# Low towing vehicle for line supply

**Who needs it and why**
- Integrators of parts supply in car plants want an automated guided vehicle that tows one cart of kitted parts along a magnetic tape, forwards only.
- It replaces tug drivers on short, fixed loops.

**Work**
- Tow a cart of 500 kg gross and start it at 0.3 m/s².
- Cruise at 40 m/min or more.
- Survive a 640 N pull at the coupling.
- Run 8 hours on a charge, at 24 V, with 400 W of drive power.
- Pick up and release carts unaided.

**What it must fit**
- Carts: 500 mm clear between the wheels. The tow plate, at the cart's front end, is 10 mm thick, its underside 310 mm above the floor, with a 28 mm hole. The vehicle drives in underneath.
- Tape 50 mm wide, with curves down to 800 mm radius.
- Charging station: two sprung shoes press on the vehicle's left side, 40 mm apart, centred 232 mm above the floor; 29 V, 30 A.
- Length up to 1,750 mm, mass up to 180 kg.

**Place of use**
- Dry, level indoor floors, uneven by up to 8 mm; IP20.

**People**
- ISO 3691-4. From full speed, the loaded train stops within 0.7 m.
- With a dead battery, one person with ordinary tools can free the vehicle and push it away within five minutes.
- One person can change the battery; nothing lifted by hand for this exceeds 25 kg.

**Business**
- 300 vehicles a year.
- Works cost below 5,500 euros.
- We have sheet-metal, machining, welding, coating and wiring shops, and regular suppliers of castings, forgings, pressings, mouldings, extrusions, printed parts, springs and drives.

## Design

**What the cart asks of a low tug**

1. **Pull.** I allow 140 kg for the vehicle. Starting the train takes 640 kg × 0.3 = 192 N, and rolling at 2% takes 640 × 9.81 × 0.02 = 126 N: 318 N in all. At a friction of 0.6 the driven treads need 530 N of load. The jam case is 640 N at the coupling, 315 mm above the floor.

2. **Height.** The tow plate's underside is at 310 mm, so I set the roof at 290 mm. Drive, lift and battery must fit below it.

**Steering with a cart on the tail**

3. **One swivelling drive unit with two wheels sits mid-body, with casters ahead and fixed wheels behind.** Different wheel speeds steer it, so it needs no steering motor.
   - Two driven wheels fixed mid-body lose. A side pull of 100 N at the coupling, 855 mm behind them, makes 86 Nm. With the wheels at most 370 mm apart, that is 231 N on each, more than the 223 N that each tread can grip.
   - A single steered wheel needs one large drive and a separate steering drive. Two like gearmotors do both jobs with one bought type, which serves the cost aim.

4. **The motors lie beside the axle, one ahead and one behind.** Each gearmotor is 148 mm long. Two in line with the 56 mm swivel post take 352 mm, but the walls and wheels leave 334 mm. Each drives its wheel by a 06B chain, 15 to 24 teeth. With the 20:1 gearhead that gives 3000 / 32 = 94 rpm, or 0.74 m/s on 150 mm wheels. Rated torque is 16 Nm a wheel: 2 × 16 / 0.075 = 427 N.

5. **The body is its own frame.** The turning drive sweeps a circle of 380 mm. A ladder frame of 40 mm tube inside the walls would leave 334 mm. So 3 mm folded walls are welded to 5 mm bulkheads; tabs locate floor plates and bulkheads on one another. At 300 a year, laser and press brake serve the cost aim better than pressing dies.

**Keeping the treads on the floor**

6. **A spring loads the drive.** Its 35 kg alone would grip only 206 N. A die spring of 4.7 N/mm, compressed by 85 mm, adds 400 N. The treads then carry 743 N and grip 446 N. In an 8 mm dip they still grip 423 N; at 10 mm a shoulder screw inside the spring takes over its force.

7. **The drive slides on four 20 mm columns.** A 300 mm swing arm would tilt the swivel by 7.7° over the 40 mm lift. The peak pull asks 640 N × 0.1115 m / 4 = 18 Nm on average of each 118 mm long ball bushing, and an estimated 27 Nm of the front pair; each bears 98 Nm. The post turns in two 6007 bearings. Its fork lets the axle rock by 3°.

8. **Ballast in the nose.** A pull of 430 N takes 430 × 315 / 897 = 151 N off the front casters. They carry an estimated 270 N at rest. A steel beam of 350 x 70 x 20 mm behind the bumper, 3.8 kg, helps to hold them down.

**Moving a dead vehicle**

9. **The drive lifts off the floor.** Releasing the brakes alone needs power and leaves the gearheads dragging. A 25 mm crank raises the slide by 40 mm. It needs about 21 Nm of the gearmotor's 30 Nm. The worm locks itself, so the wheels stay up. Through a plugged hole in the left wall, a long 5 mm hex bit turns the worm: 150 turns for the full lift. The same bit lowers the tow pin through a plugged hole in the right wall: 30 turns of its 60:1 worm give the crank its half turn. Without this hand drive, someone would have to press the pin down through the cart's hole against its springs, where a finger is crushed if cart or vehicle rolls.

**Finding the hole in the cart**

10. **Springs raise the tow pin and a crank pushes it down.** If pin and hole are not in line, the pin waits under the plate and then springs in. With the pin up, the two springs still give an estimated 55 N. The 25 mm pin rises from 290 to 340 mm. With 640 N at its very tip, 56 mm above the middle of its upper bush, bending is 36 Nm / 1,534 mm³ = 23 MPa. A rubber ring takes the upward blow, so the gearmotor does not.

**Stopping, current and leads**

11. **Two separate ways to stop.** A laser scanner looks ahead and a contact strip lies in the rubber bumper. With the stop button they act on a two-channel safety relay. It cuts the motor contactors and the drivers' torque, and applies the spring brakes.

12. **Battery.** Rolling takes 126 N × 0.74 m/s = 93 W, or 155 W at 60% drive efficiency. Electronics take up to 60 W. Eight hours need 1,720 Wh; 25.6 V × 72 Ah gives 1,843 Wh.

13. **Charging.** Two copper bars on a laminate board face the station. A contactor keeps them dead on the road, and a diode does so if it welds.

14. **Leads.** Five leads follow the lift in level half circles. Three wind in a flat spiral round the post and follow the swivel.

**Making**
- Body, covers, brackets: S235, laser-cut, folded where needed; body welded and powder-coated.
- Carrier and slide: laser-cut plate; column sockets and bushing seats each milled in one set-up, so that the columns run parallel.
- Post, axle, hubs, cranks, sleeve: turned, then milled, drilled or broached.
- Treads: TPU moulded onto the hubs.
- Bumper and its rail: extruded profiles, sawn.
- Bought: gearmotors, chains, bearings, bushings, casters, battery, drivers, sensors, relays, panel parts. This saves tooling at this volume. The control board is our own.

**Assembly and service**
1. Weld and coat the body; fit casters, rear wheels, bumper rail and beam.
2. Build the drive on the bench: axle and post, motors, wheels, chains, slide, carrier, spring.
3. Raise it into the body, where its two dowels place it; fit four M8 screws from above. For service, hoist the body off it.
4. Fit pin motor, coupling, charging plate, electrics, harness, nose parts and panel.
5. Put in the battery, test the stop circuit, close the covers.

To change the battery, lift the loose lid, undo one strap screw, pull the plug and lift the battery out.

**Check against the brief**
- 500 kg at 0.3 m/s²: met by calculation, 427 N from the motors and 446 N of grip against 318 N. Grip rests on an assumed friction of 0.6.
- 40 m/min: met, 44.
- 640 N at the coupling: pin met by calculation, 23 MPa against a yield point above 300 MPa; whole load path to be tested. That pull takes 640 × 315 / 897 = 225 N off the front casters. About 45 N stays if they carry the estimated 270 N at rest; with less than 225 N they lift. Their load must be weighed.
- 8 hours: to be tested. The margin is 7% if the vehicle never stops. Ageing can use that up, so the battery's size must be worked out for the end of its life.
- 24 V, 400 W: met, two 24 V motors of 200 W.
- Unaided coupling: to be tested on carts. The pin's 20 mm tip enters the 28 mm hole only within 4 mm sideways. Whether tape steering and parked carts hold that must be worked out; if not, the carts' bays need guide rails.
- Cart: met. Width is 435 mm over charging bars and screw heads; height is 291.5 mm over the lid's pulls, with the pin down. The antenna must stay folded, since upright it reaches 339 mm.
- Tape and 800 mm curves: met; with the guide sensor 151 mm ahead of the swivel on the tape, the drive turns 44° of its 90°.
- Charging: 29 V and 30 A met by rating; contactor, diode, fuse and battery plug are rated for 40 A or more. Spacing and height met, bars 40 mm apart, centred at 232 mm. Square ends would meet a shoe that slides on from the end with steps of 8 and 5 mm, so board and bars slope there at 45° above an edge of 1 mm; to ride up that edge at 45° or less, a shoe still needs a nose radius of 1 mm / (1 − cos 45°) = 3.4 mm or more.
- Length: met, 1,569 mm.
- Mass: estimated at 140 kg; to be weighed.
- Uneven floor, 8 mm: to be tested. The drive sinks 10 mm and rocks, but casters and rear wheels have no springs, so one of them can lift. If that upsets steering or scanner, the casters need a rocking beam. The 10 mm limit ramps to about 2.7°.
- IP20: not met. The lift's crank can be reached from below, where it can crush a finger. A sheet guard must close it off before release. With the drive raised, only 6 mm are left between the crank and the leads below it, so the guard's clearance to slide and leads has to be worked out, and the lift perhaps shortened. The guard must also keep fingers out from between slide and carrier, where the gap closes from 42 to 2 mm as the drive rises. The model still lacks this guard.
- ISO 3691-4: not met while the crank lacks its guard. The safety functions' performance levels must be worked out, then the vehicle tested.
- Stop within 0.7 m: to be tested. Grip and rolling give 572 N / 640 kg = 0.89 m/s², so 0.30 m, plus 0.18 m for a 0.25 s delay. This needs 0.52 Nm from each motor's brake, a figure still to be fixed with the supplier.
- Dead vehicle freed in five minutes: to be tested. Lift and tow pin take 180 turns of the hex bit, or 3 minutes at one turn a second. The pin's hand drive costs a dearer gearmotor and one more plugged hole.
- Battery: met, 20 kg.
- 5,500 euros: not costed. Suppliers' prices must be gathered before release. Folded sheet, bought modules and steering without a motor serve it.

design.py (build123d, millimetres) builds the pieces and their assembly, and ends with product, the parts list, where each made piece names the folder of its shop programs. Its other words: bodies: what moves as one, the first standing still; joins: how the copies of a body hold; joints: a tree, each at 0 in the pose drawn; stops: copies that meet at the end of a range; couples: gears, screws, belts and cables; followers: pushed along until they touch; rolls: how it runs on the floor; springs: their two ends; cables: drawn only; order: each copy with the way it comes from, and how far; show: about six seconds of the product at work; along: threaded on before the wire is fixed; carries: the load of its use; yearly: how many are made in a year; spec: the ratings, loads, sizes and flows of such a product; drives: what moves each axis; tools: tool points with their payload; unit: two parts of one bought reducer or screw. Part 1 of 4:

FILE: design.py
"""Low one-way towing vehicle that follows a magnetic tape. The nose points to -y; +x is its left; y = 0 is the upright front face."""

import math
from functools import cache

from build123d import *


# ---------------------------------------------------------------- stock
THIN, SKIN, WEB, PLATE = 2, 3, 5, 8  # sheet thicknesses, each bent on an inside radius of one thickness
PITCH = {3: 0.5, 4: 0.7, 5: 0.8, 6: 1, 8: 1.25, 10: 1.5}  # ISO metric coarse
CLEAR = {3: 3.4, 4: 4.5, 5: 5.5, 6: 6.6, 8: 9, 10: 11}  # ISO 273 medium
SUNK = 2.24  # ISO 10642 head across, in diameters
CLINCH, WASHER_T = 5.4, 1.6  # hole for an M4 clinch nut; ISO 7089 M6 and M8
SIDES = (1, -1)  # left, right


def four(a, b):
    return [(i * a, j * b) for i in SIDES for j in SIDES]


def moved(points, a, b):
    return [(u + a, v + b) for u, v in points]


def circle(radius, count, start=0):
    return [(radius * math.cos(a), radius * math.sin(a)) for a in (math.radians(start + k * 360 / count) for k in range(count))]


# ---------------------------------------------------------------- body
HALF = 210
INNER = HALF - SKIN
SKIRT, LEDGE, DECK, ROOF = 20, 100, 235, 290
NOSE, STEP, TAIL = -80, 220, 1300
UNDER = ROOF - SKIN
FLANGE = 173  # inner edge of the walls' top flanges
SEAM = 1
DRIVE_Y, REAR_Y = 505, 1055
NOTCH_FOOT, NOTCH_TOP, NOTCH_Z = 300, 190, 90
ARCH_R, ARCH_Z = 45, 35
STRIPE_Z, STRIPE_W, STRIPE_FROM, STRIPE_TO = 145, 35, 8, 1250  # it ends ahead of the tow pin's hand drive
BAY = 200  # swivel axis to each bulkhead
FRONT_WALL_Y, REAR_WALL_Y, BATTERY_WALL_Y = DRIVE_Y - BAY - WEB, DRIVE_Y + BAY, 970  # front faces of the bulkheads
BATTERY_WALL_TOP = 270
FRAME_Z, FRAME_HALF, FRAME_FROM = UNDER - WEB, 185, 290  # roof frame
TAB, TAB_X, TAB_PLAY = 30, 70, 0.2  # locating tabs of the weldment
TAIL_T = 6
TAIL_WALL_Y = TAIL - TAIL_T
COVER_FROM, COVER_TO, LID_TO = STEP + 3, 700, 1226
COVER_ROW, COVER_SIDE = 120, (160, 95)
COVER_SCREWS = moved([*four(40, COVER_ROW), *four(120, COVER_ROW), *four(*COVER_SIDE)], 0, DRIVE_Y)
LID_FROM = COVER_TO + 2 * SEAM
LID_Y = (LID_FROM + LID_TO) / 2
PULL, PULL_CUT, PULL_PITCH = (110, 55), (102, 46), 325
CARD, CARD_AT, CARD_BORDER = (297, 210), (42, 476), 9  # ISO 216 A4
HARNESS_X, HARNESS_Z = 178, 245  # power on the right wall, signals on the left
GROMMET = {"large": (30, 34), "medium": (18, 22), "small": (7, 10)}  # bore and hole
BATTERY_WAY_X = -105
BATTERY_WALL_WAYS = [(x, HARNESS_Z) for x in (HARNESS_X, -HARNESS_X, BATTERY_WAY_X)]
BATTERY_WALL_WINDOW, BATTERY_WALL_WINDOWS = (160, 60), [(s * 110, 178) for s in SIDES]
REAR_WALL_WINDOW, REAR_WALL_WINDOWS = (120, 100), [(s * 75, 150) for s in SIDES]  # the battery covers them
HOOK_D, HOOK_HOLES = 26, [(s * 60, 242) for s in SIDES]  # a sling hooks into these and into the two lugs
LUG, LUG_X, LUG_Z = (46, 44), 110, 236
SADDLES = {1: [(235, 262), (400, 230), (520, 230), (645, 230), (590, 262), (255, 130), (425, 130), (820, 130)], -1: [(235, 262)]}  # screws through the walls, y and z

# ---------------------------------------------------------------- nose
GASKET, GASKET_GAP = 2.5, WASHER_T  # a washer at each screw limits the squeeze to 36%
PANEL_FRAME_Z = DECK - SKIN - GASKET_GAP - WEB
PANEL_RIM, PANEL_RIM_TO = (20, 11), 212  # side and front bars under the panel
PANEL_SCREWS = [(s * 197, y) for s in SIDES for y in (25, 195)]
DISPLAY_AT, DISPLAY, DISPLAY_BODY, SCREEN = (0, 125), (156, 102, 5), (120, 76, 32), (96, 54)
DISPLAY_STUDS = four(72, 45)
GAUGE_AT, GAUGE, GAUGE_BODY, GAUGE_GLASS = (0, 36), (80, 38, 2), (60, 24, 28), (46, 20)
ISOLATOR_AT, ISOLATOR_D, ISOLATOR_H = (-141, 120), 60, 17
ISOLATOR_SCREWS = [(0, 20), (0, -20)]
STOP_AT, STOP_D, STOP_TRAVEL = (-141, 48), 36, 4
BEACON_AT, BEACON_D, BEACON_H = (143, 68), 56, 32
BUTTONS = [(108, 142), (153, 142)]
BUTTON_HOLE, SMALL_BUTTON_HOLE = 22.3, 16.2  # IEC 60947-5-1
SCANNER, SCANNER_AT = (60, 60, 42), (0, -35, 106)
SCANNER_SCREWS = [(6, 29), (-22, 7)]  # on each side, y and z from its foot
SCANNER_LEAD = (21, 12)
SCANNER_FOOT, CRADLE_SCREWS = (92, 60, THIN), [(s * 40, y) for s in SIDES for y in (-23, 11)]
GUARD_W, GUARD_REACH, GUARD_TOP = 70, 60, 188
GUARD_SCREWS = [(s * 28, 160) for s in SIDES]
LEAD_Z = 118
BUMPER_Z, BUMPER_H, BUMPER_DEPTH, BUMPER_NOSE, BUMPER_WALL = 44, 44, 68, 18, 3
PLUG_T, PLUG_RIM = 5, 1  # the end caps
BUMPER_BACK, BUMPER_STEM, BUMPER_SKIN, BUMPER_RIB = 12, 8, 2, 10
BUMPER_WEB, BUMPER_WEB_T, STRIP = 56, 5, (7, 14)  # front face and thickness of the cross web; depth and height of the contact strip on it
RAIL_STEM, RAIL_HEAD, RAIL_L = (3, 16), (7, 26), 350  # depth and height
RAIL_SCREWS, BUMPER_LEAD_X, BUMPER_LEAD_D = (-150, -50, 50, 150), 186, 5
BEAM_T, BEAM_H, BEAM_Z = 20, 70, 22
NOSE_WAYS = [(-60, LEAD_Z), (193, LEAD_Z)]
ANTENNA_AT, ANTENNA_MAST, ANTENNA_ROD, ANTENNA_RISE = (144, -36), 62, 177, 25

# ---------------------------------------------------------------- support wheels and what hangs under the nose
FLOOR_Z = 100
CASTERS, CASTER_WHEEL, CASTER_TRAIL, CASTER_HOLES = [(s * 130, 130) for s in SIDES], 75, 28, four(37, 23)
REAR_X, REAR_WHEEL, REAR_Z = 184, 100, 128
CASTER_WIDTH, CASTER_AXLE, REAR_SLEEVE = 30, 8, (12, 32)
BRACKET, BRACKET_HOLES = (36, 146), [(-25, s * 62) for s in SIDES]  # its flange
BRACKET_X = (REAR_X + REAR_SLEEVE[1] / 2 + WEB, REAR_X - REAR_SLEEVE[1] / 2)  # outer faces of a wheel's two brackets
REAR_HOLES = [(s * (face + x), y) for s in SIDES for face in BRACKET_X for x, y in BRACKET_HOLES]
REAR_PLATE_L = 2 * (REAR_Y - BATTERY_WALL_Y - WEB)
REAR_PLATE_WINDOWS = [((0, -56), (240, 28)), ((-78, 56), (84, 28)), ((68, 56), (104, 28))]  # middle and size
READER_AT, READER, READER_SPACER, READER_HOLES = (0, 130), (80, 80, 35), 20, [(30, 30), (-30, -30)]
FLOOR_WAY = (186, 40)
SWEEPER, SWEEPER_GAP, SWEEPER_STRIP, SWEEPER_SCREWS = (300, 45), 2, 20, [(x, 37) for x in (-120, 0, 120)]
SPEAKER_AT, SPEAKER_D, SPEAKER_HOLES = (60, 45), 66, [(40, 0), (-40, 0)]

# ---------------------------------------------------------------- bogie
WHEEL_D, WHEEL_W, WHEEL_X, TREAD = 150, 40, 118, 8  # WHEEL_X: its inner face
AXLE_Z = WHEEL_D / 2
RIM_D = WHEEL_D - 2 * TREAD
BEARING = (20, 47, 14)  # 6204-2RS C3
BEARING_X = 124
AXLE_D, AXLE_HALF, AXLE_END = 50, 78, BEARING_X + 2 * BEARING[2] - 0.5
AXLE_FLATS, AXLE_FLAT_L, AXLE_CROWN = 26, 64, 18
AXLE_SCREWS = circle(18.5, 4, 45)
ROCK, ROCK_PIN, ROCK_PIN_L, ROCK_BUSH, ROCK_FLANGE = 3, 12, 55, (16, 14), (22, 2)
SUPPORT, SUPPORT_T = (260, 100), 10
SUPPORT_X = AXLE_HALF + SUPPORT_T
SUPPORT_TOP_HOLES, SUPPORT_END_Z = (-80, 0, 80), 22
CHAIN_PITCH, ROLLER, CHAIN_LINKS, PINION_TEETH, SPROCKET_TEETH = 9.525, 6.35, 40, 15, 24  # ISO 606 06B-1
CHAIN_X, TOOTH_W = 104, 5.3
SPAN = CHAIN_LINKS - (PINION_TEETH + SPROCKET_TEETH) / 2
CHAIN_CENTRES = CHAIN_PITCH / 4 * (SPAN + math.sqrt(SPAN**2 - 2 * ((SPROCKET_TEETH - PINION_TEETH) / math.pi) ** 2))
GEARHEAD, GEARHEAD_OFFSET, GEARHEAD_BOSS, MOTOR_SHAFT, TENSION = 90, 18, 40, 18, 5
GEARHEAD_HOLES = moved(circle(52, 4, 45), -GEARHEAD_OFFSET, 0)
CLAMP_HOLES, GUIDE_HOLES, GUIDE_BOLT = GEARHEAD_HOLES[::3], GEARHEAD_HOLES[1:3], 10  # the two behind the wheel only guide the motor in its slots
GUIDE_SEAT, GUIDE_SEATS = (22, 0.5), moved(GUIDE_HOLES, CHAIN_CENTRES, 0)  # spot faces keep the guide bolts' heads clear of a thick plate
PULLER_X, PULLER_THREAD = 64, 12
MOTOR_BOX_Z, MOTOR_LEAD = -128, (-43, 60)  # terminal box on the brake, from the output shaft
SPROCKET_BORE, SPROCKET_SCREWS = 34, circle(22, 4, 45)
HUB_HOLES, HUB_HOLE_D = circle(47, 6), 24
RIM_GROOVE, RIM_GROOVES, RIM_SOCKET, RIM_SOCKETS = (RIM_D - 3, 4), (6, 30), (8, 3), range(30, 360, 60)  # they key the tread sideways and round the rim
HUB_SEAT, HUB_END = CHAIN_X + TOOTH_W / 2 - WHEEL_X, CHAIN_X - TOOTH_W / 2 + 0.3 - WHEEL_X
HUB_BEARING, HUB_BORE = BEARING_X - WHEEL_X, BEARING[1] - 0.02  # N7, since the outer rings turn under the load
CLIP_Z, CLIP_GROOVE = HUB_BEARING + 2 * BEARING[2], (49.5, 1.85)  # DIN 472, 47
MAIN_Z, MAIN_HOLE, TIE_HOLES = SUPPORT[1] / 2, 82, [(s * x, -s * 34) for s in SIDES for x in (40, 72)]
CHAIN_GUARD_X, CHAIN_GUARD = 115, (-48, 132, -40)  # outer face; its ends and lower edge
GUIDE, GUIDE_Y, GUIDE_Z = (165, 30, 25), -151, 30 - AXLE_Z
GUIDE_SCREWS, GUIDE_LEAD_X = [(s * 40, GUIDE_Y) for s in SIDES], 68
LEAD_TRAY, LEAD_TRAY_HOLE, LEAD_TRAY_SPACER, LEAD_TRAY_SCREWS = (200, 224, 11), 128, 12, four(40, 105)
LEAD_TRAY_Z = MAIN_Z + WEB + LEAD_TRAY_SPACER

# ---------------------------------------------------------------- post, suspension and lift; heights from the floor
# The post turns in two ball bearings on a slide, which runs on four columns in triple-length ball bushings.
# Each bushing bears 98 N m of cocking; the peak pull asks 18 N m of it on average, the lift 12 N m.
LIFT, DROP, SWIVEL = 40, 10, 90
POST_BEARING, POST_BEARINGS = (35, 62, 14), (130, 186)  # 6007
POST_D, POST_BORE, FOOT_D, POST_SHOULDER = POST_BEARING[0], 28, 56, 43
NECK_SLOT, ARM_PLAY = 8, 0.2  # a slot across the post's neck takes the stop arm's two tongues
FOOT_Z, FOOT_TOP, SEAT_Z, NECK_SLOT_Z, ARM_Z, POST_TOP = 58, 106, 100, 209, 210, 224
FORK_FLOOR = round(AXLE_CROWN + FOOT_D / 2 * math.tan(math.radians(ROCK)), 1)  # above the axle; it stops the rocking
SLEEVE_D, SLEEVE_Z, SLEEVE_TOP, SLEEVE_LAND, SLEEVE_FLANGE, SLEEVE_SCREWS = 72, 128, 202, 56, 96, circle(42, 4, 45)
RING_Z, RING_D = POST_BEARINGS[1] + POST_BEARING[2], 76  # code ring of the steering angle
ANGLE_Y, ANGLE_SCREWS = -RING_D / 2 - 1, [(s * 7, -40) for s in SIDES]  # its read head's face; screws from there
ARM, ARM_T, PILLAR_D, BUFFER_D = (54, 58), 6, 18, 26  # the stop arm's width and reach
SLIDE_Z, SLIDE_WAIST, SLIDE_WAYS = 162, 112, [(s * 79, s * 23) for s in SIDES]
SLIDE_TOP = SLIDE_Z + PLATE
COLUMNS, COLUMN_D, COLUMN_L, COLUMN_SOCKET = four(128, 171), 20, 176, 4
COLUMN_BEARING, COLUMN_BEARING_HOLES = (40, 118, 50, 8, 8), circle(25.5, 4, 45)  # body, length, flange, its thickness, pilot
BUSHING_SEAT = (64, 0.5)  # spot face under the slide
BUSHING_Z = SLIDE_Z + BUSHING_SEAT[1]
CARRIER_Z, CARRIER_T, CARRIER = SLIDE_TOP + LIFT + 2, 12, (304, 396)
CARRIER_TOP = CARRIER_Z + CARRIER_T
CARRIER_WINDOW, MOTOR_SEAT = (108, -163, 170), (42, 58, 106)  # half width, front and rear of the window, and of its neck that carries the motor plate
MOTOR_TENON = 60  # half the width of the motor plate where it lies in the neck's notches
CARRIER_SCREWS, LEDGE_SIZE = four(80, 182), (200, 32)
DOWELS, DOWEL = [(0, y) for x, y in CARRIER_SCREWS[:2]], (8, 20)
SHIELD_X = CARRIER[0] / 2 + 6
LIFT_PLATE_Z, LIFT_PILLARS = 228, [(s * 51, (ARM[0] + BUFFER_D) / 2) for s in SIDES]
BRIDGE_Z, BRIDGE_W, PILLARS = 278, 70, [(s * COLUMNS[0][0], 0) for s in SIDES]
THRUST, SPRING_SEAT, SPRING_BOSS = (10, 24, 9), 2, 7  # 51100; the flanges of spring foot and rod; the foot's boss
DIE_SPRING = (27, 13.5)
SPRING_FROM, SPRING_TO = SEAT_Z + THRUST[2] + SPRING_SEAT, BRIDGE_Z - SPRING_SEAT
CAGE_SCREW = (5, 6, 80, 10, 4.5)  # thread, shoulder, its length, head and its height
ROD_D, ROD_BORE, ROD_FLOOR, ROD_SPIGOT = 13, 10.5, 3, 5
ROD_Z = SPRING_FROM + SPRING_BOSS + CAGE_SCREW[2] - DROP - ROD_FLOOR  # the cage takes the spring's force when the drive has sunk by DROP
DRIVERS, DRIVER, DRIVER_HOLES = [(s * 72, -112) for s in SIDES], (66, 96, 32), [(0, 43), (0, -43)]
DRIVER_PLUG, DRIVER_PLUGS = (36, 12, 12), 24  # size and pitch
CLAMP_Y, CLAMP_X, LEAD_CLAMP = -90, 130, (12, 13, 7)  # the clamps at the ends of the leads' loops: width, height, and height of the window
SLIDE_CLAMP, CARRIER_CLAMP = (60, 55), (28, 30)  # pitch of the screws and length of the spacers
SLIDE_CLAMP_SCREWS = [(s * SLIDE_CLAMP[0] / 2, CLAMP_Y) for s in SIDES]
CARRIER_CLAMP_SCREWS = [(x * CLAMP_X + s * CARRIER_CLAMP[0] / 2, CLAMP_Y) for x in SIDES for s in SIDES]
CRANK_R, CRANK_D, CRANK_T, CRANK_HUB, CRANK_SEAT, CRANK_RECESS = 25, 68, 11, 30, 5, 21
CRANK_SHAFT, CRANK_KEY, FOLLOWER_D, FOLLOWER_W, FOLLOWER_STUD = 15, 5, 19, 11, 8  # cam follower CF8
CRANK_BEARING, BEARING_CASE = (25, 52, 20.6), (60, 27, 50, 44)  # 3205; its housing's outside, length, spigot and lip
WORM_BOSS, WORM_HOLES, WORM_DEPTH, CAN_L = (CRANK_BEARING[1], 4.4), circle(33, 4, 45), 50, 100
LIFT_CASE, PIN_CASE = (-58, 38, -33, 35), (-36, 36, -30, 44)  # the gear cases' ends, bottom and top, from the output axis
LIFT_CAN, PIN_CAN = (52, -156, 18, -27), (48, -128, 30, -26)  # the motors' diameter and far end; the worm's axis above the output and behind the face
SPUR_WHEEL = (58, -21.5, -5)  # on the lift's output shaft: diameter, from, to
CRANK_FACES, SHAFT_ENDS = (56, 27), (41, 21)  # lift and tow pin, from the gearmotor's face
HAND_D, HAND_KEY, HAND_WAY = 10, 5, 12  # the free end of each worm, its hexagon socket, and the hole in the wall: left for the lift, right for the tow pin
SWITCH, SWITCH_GAP, SWITCH_HOLES, SWITCH_PAD = (22, 18, 10), 2, [(14, 5), (14, -5)], 10  # from its sensing face
SWITCH_X = CRANK_D / 2 + 5 + SWITCH_GAP  # they read the head of a screw in the crank's rim
CRANK_SWITCH_HOLES = [(s * (SWITCH_X + x), y) for s in SIDES for x, y in SWITCH_HOLES]
LIFT_MOTOR_Y, LIFT_CRANK_Z = 113, LIFT_PLATE_Z - DROP - FOLLOWER_D / 2 + CRANK_R
LIFT_GAP = 3  # between crank and lift plate
HAND_AT = (DRIVE_Y + LIFT_MOTOR_Y - LIFT_CAN[3], LIFT_CRANK_Z + LIFT_CAN[2])

# ---------------------------------------------------------------- coupling
HOUSING_HALF, HOUSING_L = 75, 120
HOUSING_FLANGE, HOUSING_SCREWS = 114, [(s * 98, z) for s in SIDES for z in (50, 155, 260)]
PIN_Y, PIN_D, PIN_STROKE = 1360, 25, 50
PIN_PLATE_T, PIN_PLATE_PLAY, PIN_BUSH = 15, 0.5, (28, 12)  # ISO 3547 bush 25 x 28 x 12
PIN_PLATE_Z = ROOF - PIN_PLATE_T
PIN_TAB, PIN_TAB_Y = 16, -22  # three tabs seat the pin plate in notches of the housing
LINEAR, LINEAR_HOLES = (40, 59, 50, 8, PIN_PLATE_T - PIN_BUSH[1]), circle(25.5, 4, 45)  # body, length, flange, its thickness, pilot
BLOCK_Z, BLOCK_T, BLOCK_FRONT, BLOCK_BACK, PIN_SPIGOT = 140, 20, -35, 47, 20  # it runs 4 clear of crank and tail plate
WING_X, WING_W, WING_FRONT = -53, 20, -56  # the block's wing
GUIDE_ROD_Y, GUIDE_ROD_D, GUIDE_ROD_L, GUIDE_ROD_PLAY = 38, 10, 197, 1
SPRING_X, SPRING_EYE, PIN_SPRING = 48, 8, (22, 2)  # outside and wire
PIN_SPRING_FITTED = PIN_PLATE_Z - BLOCK_Z - BLOCK_T - 2 * SPRING_EYE
PIN_SPRING_COILS, PIN_SPRING_FREE = 27, 77
PIN_BUFFER_T, PIN_BUFFER_BORE, PIN_WASHER = 6, PIN_D - 1, (44, 4)  # the pin's top stop, a rubber ring stretched onto it over a washer ISO 7089 M24
PIN_CLIP, PIN_CLIP_GROOVE = (29.5, 1.2), (23.9, 1.3)  # DIN 471, 25
PIN_BUFFER_Z = PIN_PLATE_Z + LINEAR[4] - LINEAR[1] - PIN_BUFFER_T
PIN_WASHER_Z = PIN_BUFFER_Z - PIN_WASHER[1]
FOLLOWER_GAP, WING_GAP = 4, 3.5  # follower and switch stand clear of the raised block, which overruns as the buffer gives
PIN_CRANK_R = (PIN_STROKE + FOLLOWER_GAP) / 2
PIN_CRANK_Z = BLOCK_Z + BLOCK_T + FOLLOWER_GAP + FOLLOWER_D / 2 - PIN_CRANK_R
PIN_HAND_AT = (TAIL_WALL_Y + PIN_CAN[3], PIN_CRANK_Z + PIN_CAN[2])
PIN_SWITCH = (WING_X, BLOCK_Z + BLOCK_T + WING_GAP)  # it reads the wing when the pin is up
PIN_SWITCH_HOLES = moved([(v, u) for u, v in SWITCH_HOLES], *PIN_SWITCH)
PIN_CRANK_HOLES = moved([(v, u) for u, v in CRANK_SWITCH_HOLES], 0, PIN_CRANK_Z)  # two more read the crank's flag
TAIL_WAYS, RELEASE_AT = [(0, 48), (0, 241), (WING_X, 220)], (160, 235)

# ---------------------------------------------------------------- supply and electrics
CHARGE_AT, CHARGE_BOARD, CHARGE_BAR, CHARGE_PITCH = (856, 232), (225, 80, 8), (205, 25, 5), 40
CHARGE_STUDS, CHARGE_SCREWS, CHARGE_WINDOW = four(70, CHARGE_PITCH / 2), [(u, 0) for u in (-100, 0, 100)], 24
BATTERY, TRAY_Z, GRIP_X = (290, 240, 190), 30, 65
PLUG, PLUG_AT = (32, 14, 20), (-122, -70)  # the battery plug's nose; the socket's mouth on the battery
BATTERY_Y, BATTERY_BAY = (REAR_WALL_Y + WEB + BATTERY_WALL_Y) / 2, BATTERY_WALL_Y - REAR_WALL_Y - WEB
BATTERY_TOP = TRAY_Z + SKIN + BATTERY[2]
STRAP_Z, STRAP_W = 196, 30
BATTERY_PAD, BATTERY_PAD_Z = (180, 9, 44), TRAY_Z + 15
FUSE_AT, DIODE_AT, MINUS_AT, CHARGE_RELAY_AT = (-80, REAR_Y), (0, REAR_Y), (-10, 1108), (95, REAR_Y)
FUSE_HOLES, FUSE_STUD = [(0, 19), (0, -19)], 25
CONTACTOR_HOLES, CONTACTOR_TOP, STUD_X = [(0, 28), (0, -28)], 56, 11
SUPPLY_HOLES = [*(p for at in (FUSE_AT, DIODE_AT, MINUS_AT) for p in moved(FUSE_HOLES, *at)), *moved(CONTACTOR_HOLES, *CHARGE_RELAY_AT)]
CHASSIS_Z, CHASSIS_PILLAR, CHASSIS = FLOOR_Z + PLATE + 8, 8, (336, 28, 296)  # electrical plate: width, front, rear
CHASSIS_TOP = CHASSIS_Z + THIN
CHASSIS_SCREWS = [(s * 90, y) for s in SIDES for y in (40, 196)]
BOARD_AT, BOARD, BOARD_HOLES, STANDOFF = (5, 120), (180, 120, 1.6), [*four(85, 55), (15, 55), (15, -55)], 10
BOARD_Z, BOARD_R = CHASSIS_Z + STANDOFF, 3
SOCKETS = {  # keyed sockets on the control board
    **{name: (x, 52) for name, x in (("drive", -72), ("lift down", -58), ("lift up", -46), ("angle", -34), ("crank up", -22), ("crank down", -10), ("pin up", 2),
                                     ("battery", 28), ("charge", 44), ("safety", 68))},
    **{name: (-82, y) for name, y in (("lift motor", 35), ("pin motor", 16), ("motor supply", 0), ("logic supply", -41))},
    **{name: (x, -52) for name, x in (("scanner", -60), ("gauge", -40), ("display", -20), ("speaker", 42), ("reader", 65))},
    **{name: (82, y) for name, y in (("radio", 35), ("start", 15), ("beacon", -30))},
}
CONVERTER_AT, RADIO_AT, MODULE_HOLES = (-132, 110), (138, 120), [(0, 52), (0, -52)]
CONTACTORS = [(-135, 255), (-80, 255)]
DIN_AT, DIN_L, DIN_HOLES, TERMINALS_X, SAFETY_X, SAFETY_W = (40, 250), 160, [(70, 0), (-70, 0)], 10, 80, 45  # EN 60715, 35 x 7.5

UP, DOWN = (Align.CENTER, Align.CENTER, Align.MIN), (Align.CENTER, Align.CENTER, Align.MAX)
UNDERSIDE = Plane((0, 0, 0), (1, 0, 0), (0, 0, -1))


# ================================================================ outlines and features
def outline(*corners):
    """A face in XY through corners (u, v) or (u, v, radius)."""
    face = Face(Wire.make_polygon([c[:2] for c in corners]))
    for u, v, radius in (c for c in corners if len(c) == 3):
        face = face.fillet_2d(radius, [min(face.vertices(), key=lambda p: math.hypot(p.X - u, p.Y - v))])
    return face


def both_sides(*corners):
    """The corners of one half, followed by their mirror images."""
    return [*corners, *((-c[0], *c[1:]) for c in reversed(corners))]


def folded(thickness, *line):
    """The section of a bent sheet that lies to the left of the line."""
    ways = [(Vector(b) - Vector(a)).normalized() for a, b in zip(line, line[1:])]
    near, far = [], []
    for point, before, after in zip(line, [ways[0], *ways], [*ways, ways[-1]]):
        across = (before + after).rotate(Axis.Z, 90) * thickness / (1 + before.dot(after))
        turn = before.cross(after).Z
        radii = [(2 * thickness,), (thickness,)][:: 1 if turn > 0 else -1] if abs(turn) > 0.01 else [(), ()]
        near.append((*point, *radii[0]))
        far.append((point[0] + across.X, point[1] + across.Y, *radii[1]))
    return outline(*near, *reversed(far))


def half_section(outside, inside=None):
    """The face to revolve about z, from rising lists of (diameter, z)."""
    inside = inside or [(0, outside[0][1]), (0, outside[-1][1])]
    return Plane.XZ * outline(*((d / 2, z) for d, z in [*outside, *reversed(inside)]))


def tube(outside, bore, length, edge=0.5):
    """Outside and inside of a plain ring with its edges broken."""
    return ([(outside - 2 * edge, 0), (outside, edge), (outside, length - edge), (outside - 2 * edge, length)],
            [(bore + 2 * edge, 0), (bore, edge), (bore, length - edge), (bore + 2 * edge, length)])


def holes(points, diameter):
    with Locations(*points):
        Circle(diameter / 2, mode=Mode.SUBTRACT)


def drill(plane, points, diameter, depth):
    with Locations(plane), Locations(*points):
        Cylinder(diameter / 2, depth, align=DOWN, mode=Mode.SUBTRACT)


def tap(plane, points, size, depth):
    """Blind threads, drilled three pitches deeper."""
    drill(plane, points, size, depth)
    drill(plane, points, tap_drill(size), depth + 3 * PITCH[size])


def tap_drill(size):
    return round(size - PITCH[size], 1)


def countersink(plane, points, size, depth):
    drill(plane, points, CLEAR[size], depth)
    with Locations(plane), Locations(*points):
        Cone(CLEAR[size] / 2, SUNK * size / 2, (SUNK * size - CLEAR[size]) / 2, align=DOWN, mode=Mode.SUBTRACT)


def tab_slots(points):
    with Locations(*points):
        Rectangle(TAB + TAB_PLAY, PLATE + TAB_PLAY, mode=Mode.SUBTRACT)


def tabs(y, height):
    with Locations(*((s * TAB_X, y) for s in SIDES)):
        Rectangle(TAB, 2 * height)


def block(size, radius, z=0, mode=Mode.ADD):
    """A box with round upright edges, standing on z."""
    x, y, height = size
    extrude(Plane.XY.offset(z) * outline(*((u, v, radius) for u, v in both_sides((x / 2, -y / 2), (x / 2, y / 2)))), height, dir=(0, 0, 1), mode=mode)


def barbs(width, length, z):
    """Two sprung catches that reach 0.8 past a body of that width, with their shoulders at z."""
    for s in SIDES:
        catch = outline((s * (width / 2 - 0.5), z), (s * (width / 2 + 0.8), z), (s * (width / 2 - 0.5), z - 6))
        extrude(Plane.XZ * catch, length / 2, both=True)


# ================================================================ welded body
def make_wall(side):
    """The outer face lies at x = 0."""
    with BuildPart() as wall:
        with BuildSketch(Plane.YZ):
            add(outline((NOSE, SKIRT), (DRIVE_Y - NOTCH_FOOT / 2, SKIRT), (DRIVE_Y - NOTCH_TOP / 2, NOTCH_Z, 8), (DRIVE_Y + NOTCH_TOP / 2, NOTCH_Z, 8),
                        (DRIVE_Y + NOTCH_FOOT / 2, SKIRT), (TAIL, SKIRT), (TAIL, UNDER - SKIN), (STEP, UNDER - SKIN), (0, DECK), (0, LEDGE, SKIN), (NOSE, LEDGE, 2 * SKIN)))
            holes([(REAR_Y, ARCH_Z)], 2 * ARCH_R)
            with Locations((REAR_Y, ARCH_Z / 2)):
                Rectangle(2 * ARCH_R, ARCH_Z, mode=Mode.SUBTRACT)
            holes(SADDLES[side], CLEAR[4])
            if side > 0:
                holes(moved(CHARGE_STUDS, *CHARGE_AT), CHARGE_WINDOW)
                holes(moved(CHARGE_SCREWS, *CHARGE_AT), CLINCH)
                holes([HAND_AT], HAND_WAY)  # a long hex bit reaches the lift's hand drive
            else:
                holes([PIN_HAND_AT], HAND_WAY)  # and here the tow pin's
        extrude(amount=-side * SKIN)
        flange = folded(SKIN, *[(0, ROOF - 4 * SKIN), (0, ROOF), (side * (FLANGE - HALF), ROOF)][::side])
        extrude(Plane.XZ.offset(-STEP) * flange, TAIL - STEP, dir=(0, 1, 0))
    return wall.part


def make_left_wall():
    return make_wall(1)


def make_right_wall():
    return make_wall(-1)


def make_nose():
    with BuildPart() as nose:
        extrude(Plane.YZ * folded(SKIN, (0, DECK), (0, LEDGE), (NOSE, LEDGE), (NOSE, SKIRT)), INNER, both=True)
        drill(Plane.XZ, NOSE_WAYS, GROMMET["small"][1], SKIN)
        drill(Plane.XZ, GUARD_SCREWS, CLINCH, SKIN)
        drill(Plane.XY.offset(LEDGE), moved(CRADLE_SCREWS, *SCANNER_AT[:2]), CLINCH, SKIN)
        drill(Plane.XZ.offset(-NOSE), [(x, BUMPER_Z) for x in RAIL_SCREWS], CLEAR[5], SKIN)
        drill(Plane.XZ.offset(-NOSE), [(BUMPER_LEAD_X, BUMPER_Z)], GROMMET["small"][1], SKIN)
    return nose.part


def cross_wall(top):
    """Outline of a bulkhead; its upper corners clear the walls' bends."""
    return outline(*both_sides((INNER, SKIRT), (INNER, top - 4), (INNER - 4, top)))


def make_front_bulkhead():
    with BuildPart() as bulkhead:
        with BuildSketch(Plane.XZ):
            add(cross_wall(FRAME_Z))
            tabs(FRAME_Z, WEB - 1)
            tab_slots([(s * TAB_X, z + PLATE / 2) for s in SIDES for z in (FLOOR_Z, CARRIER_TOP)])
            holes([(s * HARNESS_X, HARNESS_Z) for s in SIDES], GROMMET["large"][1])
            holes(SWEEPER_SCREWS, 5)
        extrude(amount=-WEB)
    return bulkhead.part


def make_rear_bulkhead():
    with BuildPart() as bulkhead:
        with BuildSketch(Plane.XZ):
            add(cross_wall(FRAME_Z))
            tabs(FRAME_Z, WEB - 1)
            tab_slots([(s * TAB_X, CARRIER_TOP + PLATE / 2) for s in SIDES])
            holes([(s * HARNESS_X, HARNESS_Z) for s in SIDES], GROMMET["large"][1])
            with Locations(*REAR_WALL_WINDOWS):
                RectangleRounded(*REAR_WALL_WINDOW, 15, mode=Mode.SUBTRACT)
            with Locations((0, BATTERY_TOP + SKIN - WEB / 2)):
                Rectangle(STRAP_W + 1, WEB, mode=Mode.SUBTRACT)  # the strap hooks in here
        extrude(amount=-WEB)
    return bulkhead.part


def make_battery_bulkhead():
    with BuildPart() as bulkhead:
        with BuildSketch(Plane.XZ):
            add(cross_wall(BATTERY_WALL_TOP))
            tab_slots([(s * TAB_X, REAR_Z + PLATE / 2) for s in SIDES])
            holes(BATTERY_WALL_WAYS, GROMMET["large"][1])
            holes([(0, STRAP_Z)], 5)
            holes(HOOK_HOLES, HOOK_D)
            with Locations(*BATTERY_WALL_WINDOWS):
                RectangleRounded(*BATTERY_WALL_WINDOW, 15, mode=Mode.SUBTRACT)
            with Locations((0, BATTERY_WALL_TOP)):
                RectangleRounded(STRAP_W + 10, 2 * (BATTERY_WALL_TOP - BATTERY_TOP + 4), 3, mode=Mode.SUBTRACT)
        extrude(amount=-WEB)
    return bulkhead.part


def make_tail_plate():
    with BuildPart() as plate:
        with BuildSketch(Plane.XZ):
            add(outline(*both_sides((INNER, SKIRT), (INNER, UNDER, SKIN + 0.5))))
            holes(HOUSING_SCREWS, 6)
            holes(TAIL_WAYS, GROMMET["small"][1])
            holes([(0, PIN_CRANK_Z)], WORM_BOSS[0] + 0.3)
            holes([*PIN_SWITCH_HOLES, *PIN_CRANK_HOLES], 3)
            holes([RELEASE_AT], BUTTON_HOLE)
        extrude(amount=-TAIL_T)
        countersink(Plane((0, TAIL_T, PIN_CRANK_Z), (-1, 0, 0), (0, 1, 0)), WORM_HOLES, 5, TAIL_T)
    return plate.part


def make_nose_floor():
    with BuildPart() as floor:
        with BuildSketch():
            add(outline(*both_sides((INNER, SKIN), (INNER, FRONT_WALL_Y))))
            tabs(FRONT_WALL_Y, WEB - 1)
            holes([p for at in CASTERS for p in moved(CASTER_HOLES, *at)], 8)
            holes(moved(READER_HOLES, *READER_AT), 5)
            holes([*CHASSIS_SCREWS, *moved(SPEAKER_HOLES, *SPEAKER_AT)], 4)
            holes([FLOOR_WAY], GROMMET["medium"][1])
        extrude(amount=PLATE)
    return floor.part


def make_drive_ledge():
    """Its welded edge lies on y = 0."""
    length, width = LEDGE_SIZE
    with BuildPart() as ledge:
        with BuildSketch():
            add(outline(*both_sides((length / 2, 0), (length / 2, width, 5))))
            tabs(0, WEB - 1)
            holes([(x, BAY - y) for x, y in CARRIER_SCREWS if y > 0], CLEAR[8])
            with Locations((0, BAY - DOWELS[0][1])):
                SlotCenterToCenter(3, DOWEL[0] + 0.5, rotation=90, mode=Mode.SUBTRACT)
        extrude(amount=PLATE)
    return ledge.part


def make_lifting_lug():
    """Its welded edge lies on y = 0."""
    reach, height = LUG
    with BuildPart() as lug:
        with BuildSketch(Plane.YZ):
            add(outline((0, 0), (reach, 0, 18), (reach, height, 18), (0, height)))
            holes([(reach - height / 2, height / 2)], HOOK_D)
        extrude(amount=PLATE / 2, both=True)
    return lug.part


def make_bay_shield():
    """Two close the drive bay beside the carrier, against hands and floor dirt."""
    with BuildPart() as shield:
        with BuildSketch():
            add(outline((SHIELD_X, -BAY), (INNER, -BAY), (INNER, BAY), (SHIELD_X, BAY)))
        extrude(amount=SKIN)
    return shield.part


def make_caster_plate():
    """The rear axle lies on y = 0."""
    with BuildPart() as plate:
        with BuildSketch():
            Rectangle(2 * INNER, REAR_PLATE_L)
            tabs(-REAR_PLATE_L / 2, WEB - 1)
            holes(REAR_HOLES, 8)
            holes(moved(SUPPLY_HOLES, 0, -REAR_Y), 4)
            for at, size in REAR_PLATE_WINDOWS:
                with Locations(at):
                    RectangleRounded(*size, 8, mode=Mode.SUBTRACT)
        extrude(amount=PLATE)
    return plate.part


def make_roof_frame():
    bar, rim = 15, 17
    windows = [(FRONT_WALL_Y + WEB + 10, DRIVE_Y - COVER_ROW - bar, COVER_SIDE[0] - bar), (DRIVE_Y - COVER_ROW + bar, DRIVE_Y + COVER_ROW - bar, COVER_SIDE[0] - bar),
               (DRIVE_Y + COVER_ROW + bar, REAR_WALL_Y - 10, COVER_SIDE[0] - bar), (BATTERY_Y - BATTERY[1] / 2 - 5, LID_TO - rim, FLANGE - rim),
               (LID_TO + rim, TAIL_WALL_Y - bar, FLANGE - rim)]
    with BuildPart() as frame:
        with BuildSketch():
            add(outline(*both_sides((FRAME_HALF, FRAME_FROM, 5), (FRAME_HALF, TAIL_WALL_Y))))
            for front, rear, half in windows:
                with Locations((0, (front + rear) / 2)):
                    RectangleRounded(2 * half, rear - front, 6, mode=Mode.SUBTRACT)
            with Locations(*((s * TAB_X, y + WEB / 2) for s in SIDES for y in (FRONT_WALL_Y, REAR_WALL_Y))):
                Rectangle(TAB + TAB_PLAY, WEB + TAB_PLAY, mode=Mode.SUBTRACT)
            holes(COVER_SCREWS, 4)
        extrude(amount=WEB)
    return frame.part


def make_tail_strip():
    with BuildPart() as strip:
        Box(2 * FLANGE, TAIL - LID_TO - 2 * SEAM, SKIN, align=(Align.CENTER, Align.MAX, Align.MIN))
    return strip.part


def panel_rim():
    side, front = PANEL_RIM
    return outline((INNER, SKIN), *both_sides((INNER, PANEL_RIM_TO), (INNER - side, PANEL_RIM_TO), (INNER - side, SKIN + front, 5)), (-INNER, SKIN))


def make_panel_frame():
    with BuildPart() as frame:
        with BuildSketch():
            add(panel_rim())
            holes(PANEL_SCREWS, 4)
        extrude(amount=WEB)
    return frame.part


# ================================================================ covers
def make_panel_gasket():
    with BuildPart() as gasket:
        with BuildSketch():
            add(panel_rim())
            holes(PANEL_SCREWS, 12.2)
        extrude(amount=GASKET)
    return gasket.part


def make_control_panel():
    """The deck's upper face lies at z = 0."""
    with BuildPart() as panel:
        extrude(Plane.YZ * folded(SKIN, (SKIN + SEAM / 2, -SKIN), (STEP, -SKIN), (STEP, ROOF - SEAM - DECK)), INNER - SEAM / 2, both=True)
        with BuildSketch():
            for at, body in ((DISPLAY_AT, DISPLAY_BODY), (GAUGE_AT, GAUGE_BODY)):
                with Locations(at):
                    RectangleRounded(body[0] + 0.4, body[1] + 0.4, 1.5)
        extrude(amount=-SKIN, mode=Mode.SUBTRACT)
        drill(Plane.XY, [STOP_AT, BEACON_AT, ISOLATOR_AT], BUTTON_HOLE, SKIN)
        drill(Plane.XY, BUTTONS, SMALL_BUTTON_HOLE, SKIN)
        drill(Plane.XY, moved(DISPLAY_STUDS, *DISPLAY_AT), CLEAR[3], SKIN)
        drill(Plane.XY, moved(ISOLATOR_SCREWS, *ISOLATOR_AT), CLEAR[4], SKIN)
        countersink(Plane.XY, PANEL_SCREWS, 4, SKIN)
    return panel.part


def make_top_cover():
    with BuildPart() as cover:
        with BuildSketch():
            add(outline(*both_sides((FLANGE - SEAM, COVER_FROM, 2), (FLANGE - SEAM, COVER_TO, 2))))
        extrude(amount=SKIN)
        countersink(Plane.XY.offset(SKIN), COVER_SCREWS, 4, SKIN)
    return cover.part


def make_battery_lid():
    with BuildPart() as lid:
        with BuildSketch():
            RectangleRounded(2 * (FLANGE - SEAM), LID_TO - LID_FROM, 2)
            with GridLocations(0, PULL_PITCH, 1, 2):
                RectangleRounded(PULL_CUT[0] + 0.4, PULL_CUT[1] + 0.4, 2, mode=Mode.SUBTRACT)
        extrude(amount=SKIN)
    return lid.part


def make_pull():
    with BuildPart() as pull:
        block((*PULL, 1.5), 3)
        block((*PULL_CUT, 18), 2, -18)
        block((PULL_CUT[0] - 4, PULL_CUT[1] - 4, 18), 3, -16, Mode.SUBTRACT)
        with Locations((0, -PULL_CUT[1] / 2 + 6, 0)):
            Box(PULL_CUT[0] - 2, 10, 1.5, align=UP)  # finger lip
        barbs(PULL_CUT[0], 16, -SKIN)
    return pull.part


def make_card_frame():
    with BuildPart() as frame:
        block((*CARD, 1), 2)
        Box(CARD[0] - 2 * CARD_BORDER, CARD[1] - 2 * CARD_BORDER, 1, align=UP, mode=Mode.SUBTRACT)
    return frame.part


def make_card_window():
    with BuildPart() as window:
        Box(CARD[0] - 2 * CARD_BORDER, CARD[1] - 2 * CARD_BORDER, 0.6, align=UP)
    return window.part


def make_stripe():
    with BuildPart() as stripe:
        Box(STRIPE_TO - STRIPE_FROM, STRIPE_W, 0.4, align=UP)
    return stripe.part


# ================================================================ bumper; its back lies on y = 0
def bumper_section(inset=0):
    half, nose, front = BUMPER_H / 2 - inset, BUMPER_NOSE - inset, inset - BUMPER_DEPTH
    return outline((0, -half, 2), (0, half, 2), (front, nose, nose), (front, -nose, nose))


def bumper_chamber(side):
    """Above or below the stem."""
    taper = (BUMPER_H / 2 - BUMPER_NOSE) / BUMPER_DEPTH
    web, stem = BUMPER_WEB - BUMPER_WEB_T, side * BUMPER_STEM / 2
    back, front = (side * (BUMPER_H / 2 - BUMPER_WALL - taper * depth) for depth in (BUMPER_BACK, web))
    return outline((-BUMPER_BACK, stem, 3), (-BUMPER_BACK, back, 3), (-web, front, 3), (-web, stem, 3))


def nose_chamber():
    """It holds the strip, on which a rib of the thin nose rests."""
    with BuildSketch() as chamber:
        add(bumper_section(BUMPER_SKIN))
        for depth, height, mode in ((BUMPER_WEB, BUMPER_H, Mode.INTERSECT), (BUMPER_WEB + STRIP[0], BUMPER_RIB, Mode.SUBTRACT)):
            with Locations((-depth, 0)):
                Rectangle(BUMPER_DEPTH, height, align=(Align.MAX, Align.CENTER), mode=mode)
        fillet([v for v in chamber.vertices() if abs(v.X + BUMPER_WEB) < 0.01 or abs(abs(v.Y) - BUMPER_RIB / 2) < 0.01], 0.6)
    return chamber.sketch


def strip_section():
    front, half = BUMPER_WEB + STRIP[0], STRIP[1] / 2
    return outline((-BUMPER_WEB, -half), (-BUMPER_WEB, half), (-front, half, 3), (-front, -half, 3))


def rail_section(play=0.0):
    (stem, neck), (depth, head) = RAIL_STEM, RAIL_HEAD
    upper = [(0, neck / 2 + play), (-stem, neck / 2 + play), (-stem, head / 2 + play), (-depth - play, head / 2 + play)]
    return outline(*upper, *((u, -v) for u, v in reversed(upper)))


def make_bumper():
    """The stem backs the strip, which switches after 1.5 mm and 0.5 N/mm; from about 1 N/mm the stem buckles, and the chambers beside it are the overtravel."""
    chambers = [nose_chamber(), *(bumper_chamber(s) for s in SIDES)]
    with BuildPart() as bumper:
        with BuildSketch(Plane.YZ):
            add(bumper_section())
            add([*chambers, rail_section(0.2)], mode=Mode.SUBTRACT)
        extrude(amount=HALF - PLUG_T, both=True)
        drill(Plane.XZ.offset(BUMPER_WEB), [(BUMPER_LEAD_X, 0)], BUMPER_LEAD_D, BUMPER_WEB)
    return bumper.part

def make_bumper_beam():
    """It backs the thin nose behind the rail, and its weight keeps the casters down against the cart's pull."""
    with BuildPart() as beam:
        with BuildSketch(Plane.XZ):
            with Locations((0, BEAM_Z + BEAM_H / 2)):
                RectangleRounded(RAIL_L, BEAM_H, 5)
            holes([(x, BUMPER_Z) for x in RAIL_SCREWS], CLEAR[5])
        extrude(amount=-BEAM_T)
    return beam.part


def make_bumper_rail():
    with BuildPart() as rail:
        extrude(Plane.YZ * rail_section(), RAIL_L / 2, both=True)
        drill(Plane.XZ.offset(RAIL_HEAD[0]), [(x, 0) for x in RAIL_SCREWS], 5, RAIL_HEAD[0])
    return rail.part


def make_bumper_plug():
    with BuildPart() as plug:
        extrude(Plane.YZ * bumper_section(-PLUG_RIM), PLUG_T / 2, both=True)
    return plug.part


def make_contact_strip():
    with BuildPart() as strip:
        extrude(Plane.YZ * strip_section(), HALF - PLUG_T - 2, both=True)
    return strip.part


# ================================================================ scanner and antenna
def make_scanner_guard():
    with BuildPart() as guard:
        extrude(Plane.YZ * folded(SKIN, (0, LEAD_Z), (0, GUARD_TOP), (-GUARD_REACH, GUARD_TOP)), GUARD_W / 2, both=True)
        drill(Plane.XZ.offset(SKIN), GUARD_SCREWS, CLEAR[4], SKIN)
    return guard.part


def make_scanner_cradle():
    half, rise = SCANNER[0] / 2 + THIN, SCANNER_AT[2] - LEDGE - SCANNER_FOOT[2]
    (rear, high), (front, low) = SCANNER_SCREWS
    with BuildPart() as cradle:
        extrude(Plane.XZ * folded(THIN, (-half, 50), (-half, 0), (half, 0), (half, 50)), SCANNER[1] / 2, both=True)
        ear = outline((front - 7, 0), (rear + 7, 0), (rear + 7, rise + high + 7, 5), (rear - 7, rise + high + 7, 5), (front - 7, rise + low + 7, 5))
        extrude(Plane.YZ * ear, half, both=True, mode=Mode.INTERSECT)
        drill(Plane.YZ.offset(half), moved(SCANNER_SCREWS, 0, rise), CLEAR[4], 2 * half)
    return cradle.part


def make_scanner_foot():
    with BuildPart() as foot:
        block(SCANNER_FOOT, 4)
        drill(Plane.XY.offset(THIN), CRADLE_SCREWS, CLEAR[4], THIN)
    return foot.part


def make_scanner():
    with BuildPart() as scanner:
        block(SCANNER, 3)
        with Locations(Plane.YZ.offset(-SCANNER[0] / 2)), Locations(SCANNER_LEAD):
            Cylinder(4.5, 8, align=DOWN)
        for s in SIDES:
            drill(Plane.YZ.offset(s * (SCANNER[0] / 2 - 4) + 4), SCANNER_SCREWS, 4, 8)
    return scanner.part


def make_scanner_hood():
    with BuildPart() as hood:
        block((*SCANNER[:2], 4), 3)
        revolve(half_section([(50, 4), (42, 33), (39, 35)]), Axis.Z)
    return hood.part


def make_antenna_foot():
    with BuildPart() as foot:
        revolve(half_section([(36, 0), (36, 7), (30, 10), (16, 14), (13, 24), (13, ANTENNA_MAST + 4), (9, ANTENNA_MAST + 6)]), Axis.Z)
        with Locations((0, 0, ANTENNA_MAST - 7)):
            Box(14, 5.2, 14, align=UP, mode=Mode.SUBTRACT)
        with Locations((0, 0, ANTENNA_MAST)):
            Cylinder(1.5, 12, rotation=(90, 0, 0))
    return foot.part


def make_antenna_rod():
    with BuildPart() as rod:
        revolve(half_section([(11, 10), (11, 70), (7, ANTENNA_ROD - 2), (4, ANTENNA_ROD)]), Axis.Z)
        with BuildSketch(Plane.XZ):
            with Locations((0, 4)):
                SlotCenterToCenter(8, 9, rotation=90)
            holes([(0, 0)], 3.1)
        extrude(amount=2.5, both=True)
    return rod.part


# ================================================================ panel parts; the deck lies at z = 0
def make_display():
    with BuildPart() as display:
        block(DISPLAY, 4)
        chamfer(display.edges().group_by(Axis.Z)[-1], 1.5)
        block((*SCREEN, 2), 1, DISPLAY[2] - 2, Mode.SUBTRACT)
        block(DISPLAY_BODY, 2, -DISPLAY_BODY[2])
        with Locations(*DISPLAY_STUDS):
            Cylinder(1.5, 8, align=DOWN)
    return display.part


def make_screen():
    with BuildPart() as screen:
        block((*SCREEN, 1.2), 1)
    return screen.part


def make_gauge():
    with BuildPart() as gauge:
        block(GAUGE, 2)
        block((*GAUGE_GLASS, 1), 1, GAUGE[2] - 1, Mode.SUBTRACT)
        block(GAUGE_BODY, 2, -GAUGE_BODY[2])
        barbs(GAUGE_BODY[0], 10, -SKIN)
    return gauge.part


def make_gauge_glass():
    with BuildPart() as glass:
        block((*GAUGE_GLASS, 0.8), 1)
    return glass.part


def make_isolator_base():
    with BuildPart() as base:
        revolve(half_section([(ISOLATOR_D + 2, 0), (ISOLATOR_D + 2, 3), (ISOLATOR_D, 4), (ISOLATOR_D, ISOLATOR_H)], [(8.2, 0), (8.2, ISOLATOR_H)]), Axis.Z)
        drill(Plane.XY.offset(10), ISOLATOR_SCREWS, 4, 10)
        drill(Plane.XZ.offset(ISOLATOR_D / 2), [(0, 10.5)], 7, 6)  # padlock hole
    return base.part


def make_isolator_knob():
    with BuildPart() as knob:
        revolve(half_section([(8, -ISOLATOR_H - 12), (8, 0), (ISOLATOR_D + 2, 0), (ISOLATOR_D + 2, 5), (ISOLATOR_D - 4, 7)]), Axis.Z)
        grip = outline((-27, 5), (27, 5), (25, 17, 4), (-25, 17, 4))
        extrude(Plane.YZ * grip, 6, both=True)
    return knob.part


def make_isolator():
    """The switch under the panel; its face lies at z = 0."""
    with BuildPart() as switch:
        block((48, 52, 4), 3, -4)
        block((48, 28, 50), 2, -50)
        drill(Plane.XY, ISOLATOR_SCREWS, CLEAR[4], 4)
        drill(Plane.XY, [(0, 0)], 8.2, 12)
    return switch.part


def make_stop_body():
    with BuildPart() as body:
        revolve(half_section([(20, -42), (20, -14), (22, -14), (22, 0), (28, 0), (28, 7)], [(0, -42), (0, -6), (14.2, -6), (14.2, 7)]), Axis.Z)
    return body.part


def make_stop_head():
    with BuildPart() as head:
        revolve(half_section([(14, 0), (14, 7 + STOP_TRAVEL), (STOP_D - 6, 7 + STOP_TRAVEL), (STOP_D, 14), (STOP_D, 17), (STOP_D - 6, 19), (STOP_D / 2, 20)]), Axis.Z)
    return head.part


def make_beacon():
    with BuildPart() as beacon:
        revolve(half_section([(20, -24), (20, -14), (22, -14), (22, 0), (BEACON_D, 0), (BEACON_D, 6), (BEACON_D - 4, 7), (BEACON_D - 6, BEACON_H)]), Axis.Z)
        fillet(beacon.edges().sort_by(Axis.Z)[-1], 12)
    return beacon.part


def make_button():
    with BuildPart() as button:
        revolve(half_section([(14, -30), (14, -14), (16, -14), (16, 0), (19, 0), (19, 1), (17, 2), (13, 2), (13, 3.5)]), Axis.Z)
    return button.part


def make_key_switch():
    with BuildPart() as switch:
        revolve(half_section([(20, -42), (20, -14), (22, -14), (22, 0), (28, 0), (28, 6), (26, 8)]), Axis.Z)
        with Locations((0, 0, 8)):
            Box(2.5, 9, 18, align=DOWN, mode=Mode.SUBTRACT)
    return switch.part


def make_ring_nut(thread):
    with BuildPart() as nut:
        with BuildSketch():
            RegularPolygon(thread / 2 + 2.5, 6, major_radius=False)
            holes([(0, 0)], thread)
        extrude(amount=-4)
    return nut.part


# ================================================================ casters and what hangs under the nose
def make_caster_top():
    with BuildPart() as top:
        block((95, 70, SKIN), 8, -SKIN)
        revolve(half_section([(12, -18), (12, -10), (52, -10), (52, -SKIN)]), Axis.Z)
        drill(Plane.XY, CASTER_HOLES, CLEAR[8], SKIN)
    return top.part


def make_caster_fork():
    drop, outer = FLOOR_Z - CASTER_WHEEL / 2, CASTER_WIDTH / 2 + 1 + SKIN
    with BuildPart() as yoke:
        extrude(Plane.YZ * outline((-26, -10), (30, -10), (CASTER_TRAIL + 12, -drop - 11, 9), (CASTER_TRAIL - 8, -drop - 11, 9), (-26, -20)), outer, both=True)
        with Locations((0, 0, -17)):
            Box(2 * (outer - SKIN), 200, 200, align=DOWN, mode=Mode.SUBTRACT)
        with Locations(Location((0, CASTER_TRAIL, -drop), (0, 90, 0))):
            Cylinder(CASTER_AXLE / 2, 2 * outer)
            with Locations((0, 0, outer + 2), (0, 0, -outer - 2)):
                Cylinder(7, 4)
        revolve(half_section([(54, -17), (54, -10)]), Axis.Z)
        drill(Plane.XY, [(0, 0)], 12.1, 18)
    return yoke.part


def make_wheel_bracket():
    """Two carry each rear wheel; the leg's outer face lies at x = 0."""
    (width, length), drop = BRACKET, REAR_Z - REAR_WHEEL / 2
    with BuildPart() as bracket:
        extrude(Plane.XZ * folded(WEB, (0, -drop - 13), (0, 0), (-width, 0)), length / 2, both=True)
        extrude(Plane.YZ * outline(*both_sides((length / 2, 0), (length / 2, -30, 10), (12, -drop - 13, 9))), width, both=True, mode=Mode.INTERSECT)
        drill(Plane.XY, BRACKET_HOLES, CLEAR[8], WEB)
        drill(Plane.YZ, [(0, -drop)], CASTER_AXLE + 0.2, WEB)
    return bracket.part


def make_caster_wheel(diameter, axle):
    half = CASTER_WIDTH / 2
    with BuildPart() as wheel:
        flank = [(24, half + 0.8), (24, half - 5), (diameter - 24, half - 5), (diameter - 20, half), (diameter - 5, half), (diameter, half - 3)]
        revolve(half_section([*((d, -z) for d, z in flank), *reversed(flank)], [(axle + 0.1, -half - 0.8), (axle + 0.1, half + 0.8)]), Axis.Z)
    return wheel.part


def make_reader():
    with BuildPart() as reader:
        block(READER, 6)
        drill(Plane.XY.offset(READER[2]), READER_HOLES, CLEAR[5], READER[2])
        with Locations(Plane.XZ.offset(READER[1] / 2)), Locations((0, 18)):
            Cylinder(6, 10, align=UP)  # M12 socket
    return reader.part


def make_reader_spacer():
    with BuildPart() as spacer:
        block((*READER[:2], READER_SPACER), 6)
        drill(Plane.XY.offset(READER_SPACER), READER_HOLES, CLEAR[5], READER_SPACER)
    return spacer.part


def sweeper_bar(height, thickness):
    top = SWEEPER_GAP + SWEEPER[1]
    with BuildPart() as bar:
        with BuildSketch(Plane.XZ):
            with Locations((0, top - height / 2)):
                RectangleRounded(SWEEPER[0], height, 2)
            holes(SWEEPER_SCREWS, CLEAR[5])
        extrude(amount=thickness)
    return bar.part


def make_sweeper():
    return sweeper_bar(SWEEPER[1], SKIN)


def make_sweeper_strip():
    return sweeper_bar(SWEEPER_STRIP, THIN)


def make_speaker():
    with BuildPart() as speaker:
        block((94, 30, 3), 6)
        revolve(half_section([(SPEAKER_D, 0), (SPEAKER_D, 26), (SPEAKER_D - 6, 30)], [(0, 0), (0, 20), (20, 20), (54, 30)]), Axis.Z)
        drill(Plane.XY.offset(3), SPEAKER_HOLES, CLEAR[4], 3)
    return speaker.part


# ================================================================ bogie; round pieces stand along z, with x along the vehicle and y up
AXLE_JOURNAL = [(AXLE_D, AXLE_HALF - 1), (AXLE_D - 2, AXLE_HALF), (BEARING[0], AXLE_HALF), (BEARING[0], AXLE_END - 1), (BEARING[0] - 2, AXLE_END)]
AXLE_THREAD, FLANGE_THREAD, ROCK_PIN_HOLE = 18, 13, ROCK_PIN - 0.03


def make_axle():
    with BuildPart() as axle:
        revolve(half_section([*((d, -z) for d, z in reversed(AXLE_JOURNAL)), *AXLE_JOURNAL]), Axis.Z)
        with Locations(*((s * (AXLE_FLATS + AXLE_D) / 2, 0) for s in SIDES), (0, AXLE_CROWN + AXLE_D / 2)):
            Box(AXLE_D, AXLE_D, AXLE_FLAT_L, mode=Mode.SUBTRACT)
        drill(Plane.YZ.offset(AXLE_FLATS / 2), [(0, 0)], ROCK_PIN_HOLE, AXLE_FLATS)
        for way in (Plane.XY, Plane.YX):
            tap(way.offset(AXLE_END), [(0, 0)], 8, AXLE_THREAD)
            tap(way.offset(AXLE_HALF), AXLE_SCREWS, 6, FLANGE_THREAD)
    return axle.part


def make_rock_bush():
    """One in each cheek of the fork; its flange is the axle's thrust washer. Both are pressed in, then sized in line with a mandrel to the bore drawn, which clears the m6 pin."""
    (seat, length), (flange, thickness) = ROCK_BUSH, ROCK_FLANGE
    outside, inside = tube(seat + 0.03, ROCK_PIN + 0.05, length, 0.4)
    with BuildPart() as bush:
        revolve(half_section([(flange, 0), (flange, thickness), (seat + 0.03, thickness), *outside[2:]], inside), Axis.Z)
    return bush.part


def make_axle_support():
    length, height = SUPPORT
    with BuildPart() as support:
        with BuildSketch():
            RectangleRounded(length, height, 6)
            holes([(0, 0)], BEARING[0] + 0.02)
            with Locations((CHAIN_CENTRES, 0)):
                SlotCenterToCenter(TENSION, GEARHEAD_BOSS + 0.4, mode=Mode.SUBTRACT)
                for points, width in ((CLAMP_HOLES, CLEAR[8] + 1), (GUIDE_HOLES, GUIDE_BOLT + 0.4)):
                    with Locations(*points):
                        SlotCenterToCenter(TENSION, width, mode=Mode.SUBTRACT)
            holes([(GEARHEAD_OFFSET - CHAIN_CENTRES, -5)], 56)  # air for the other motor's brake
        extrude(amount=SUPPORT_T)
        drill(Plane.XY.offset(SUPPORT_T), GUIDE_SEATS, *GUIDE_SEAT)
        countersink(Plane.XY.offset(SUPPORT_T), AXLE_SCREWS, 6, SUPPORT_T)
        tap(Plane((0, height / 2, SUPPORT_T / 2), (1, 0, 0), (0, 1, 0)), [(x, 0) for x in SUPPORT_TOP_HOLES], 5, 13)
        for s in SIDES:
            tap(Plane((s * length / 2, SUPPORT_END_Z, SUPPORT_T / 2), z_dir=(s, 0, 0)), [(0, 0)], 5, 14)
    return support.part


MAIN_SCREWS = [(s * (AXLE_HALF + SUPPORT_T / 2), s * y) for s in SIDES for y in SUPPORT_TOP_HOLES]
END_SCREWS = [(s * (AXLE_HALF + SUPPORT_T / 2), SUPPORT_END_Z) for s in SIDES]
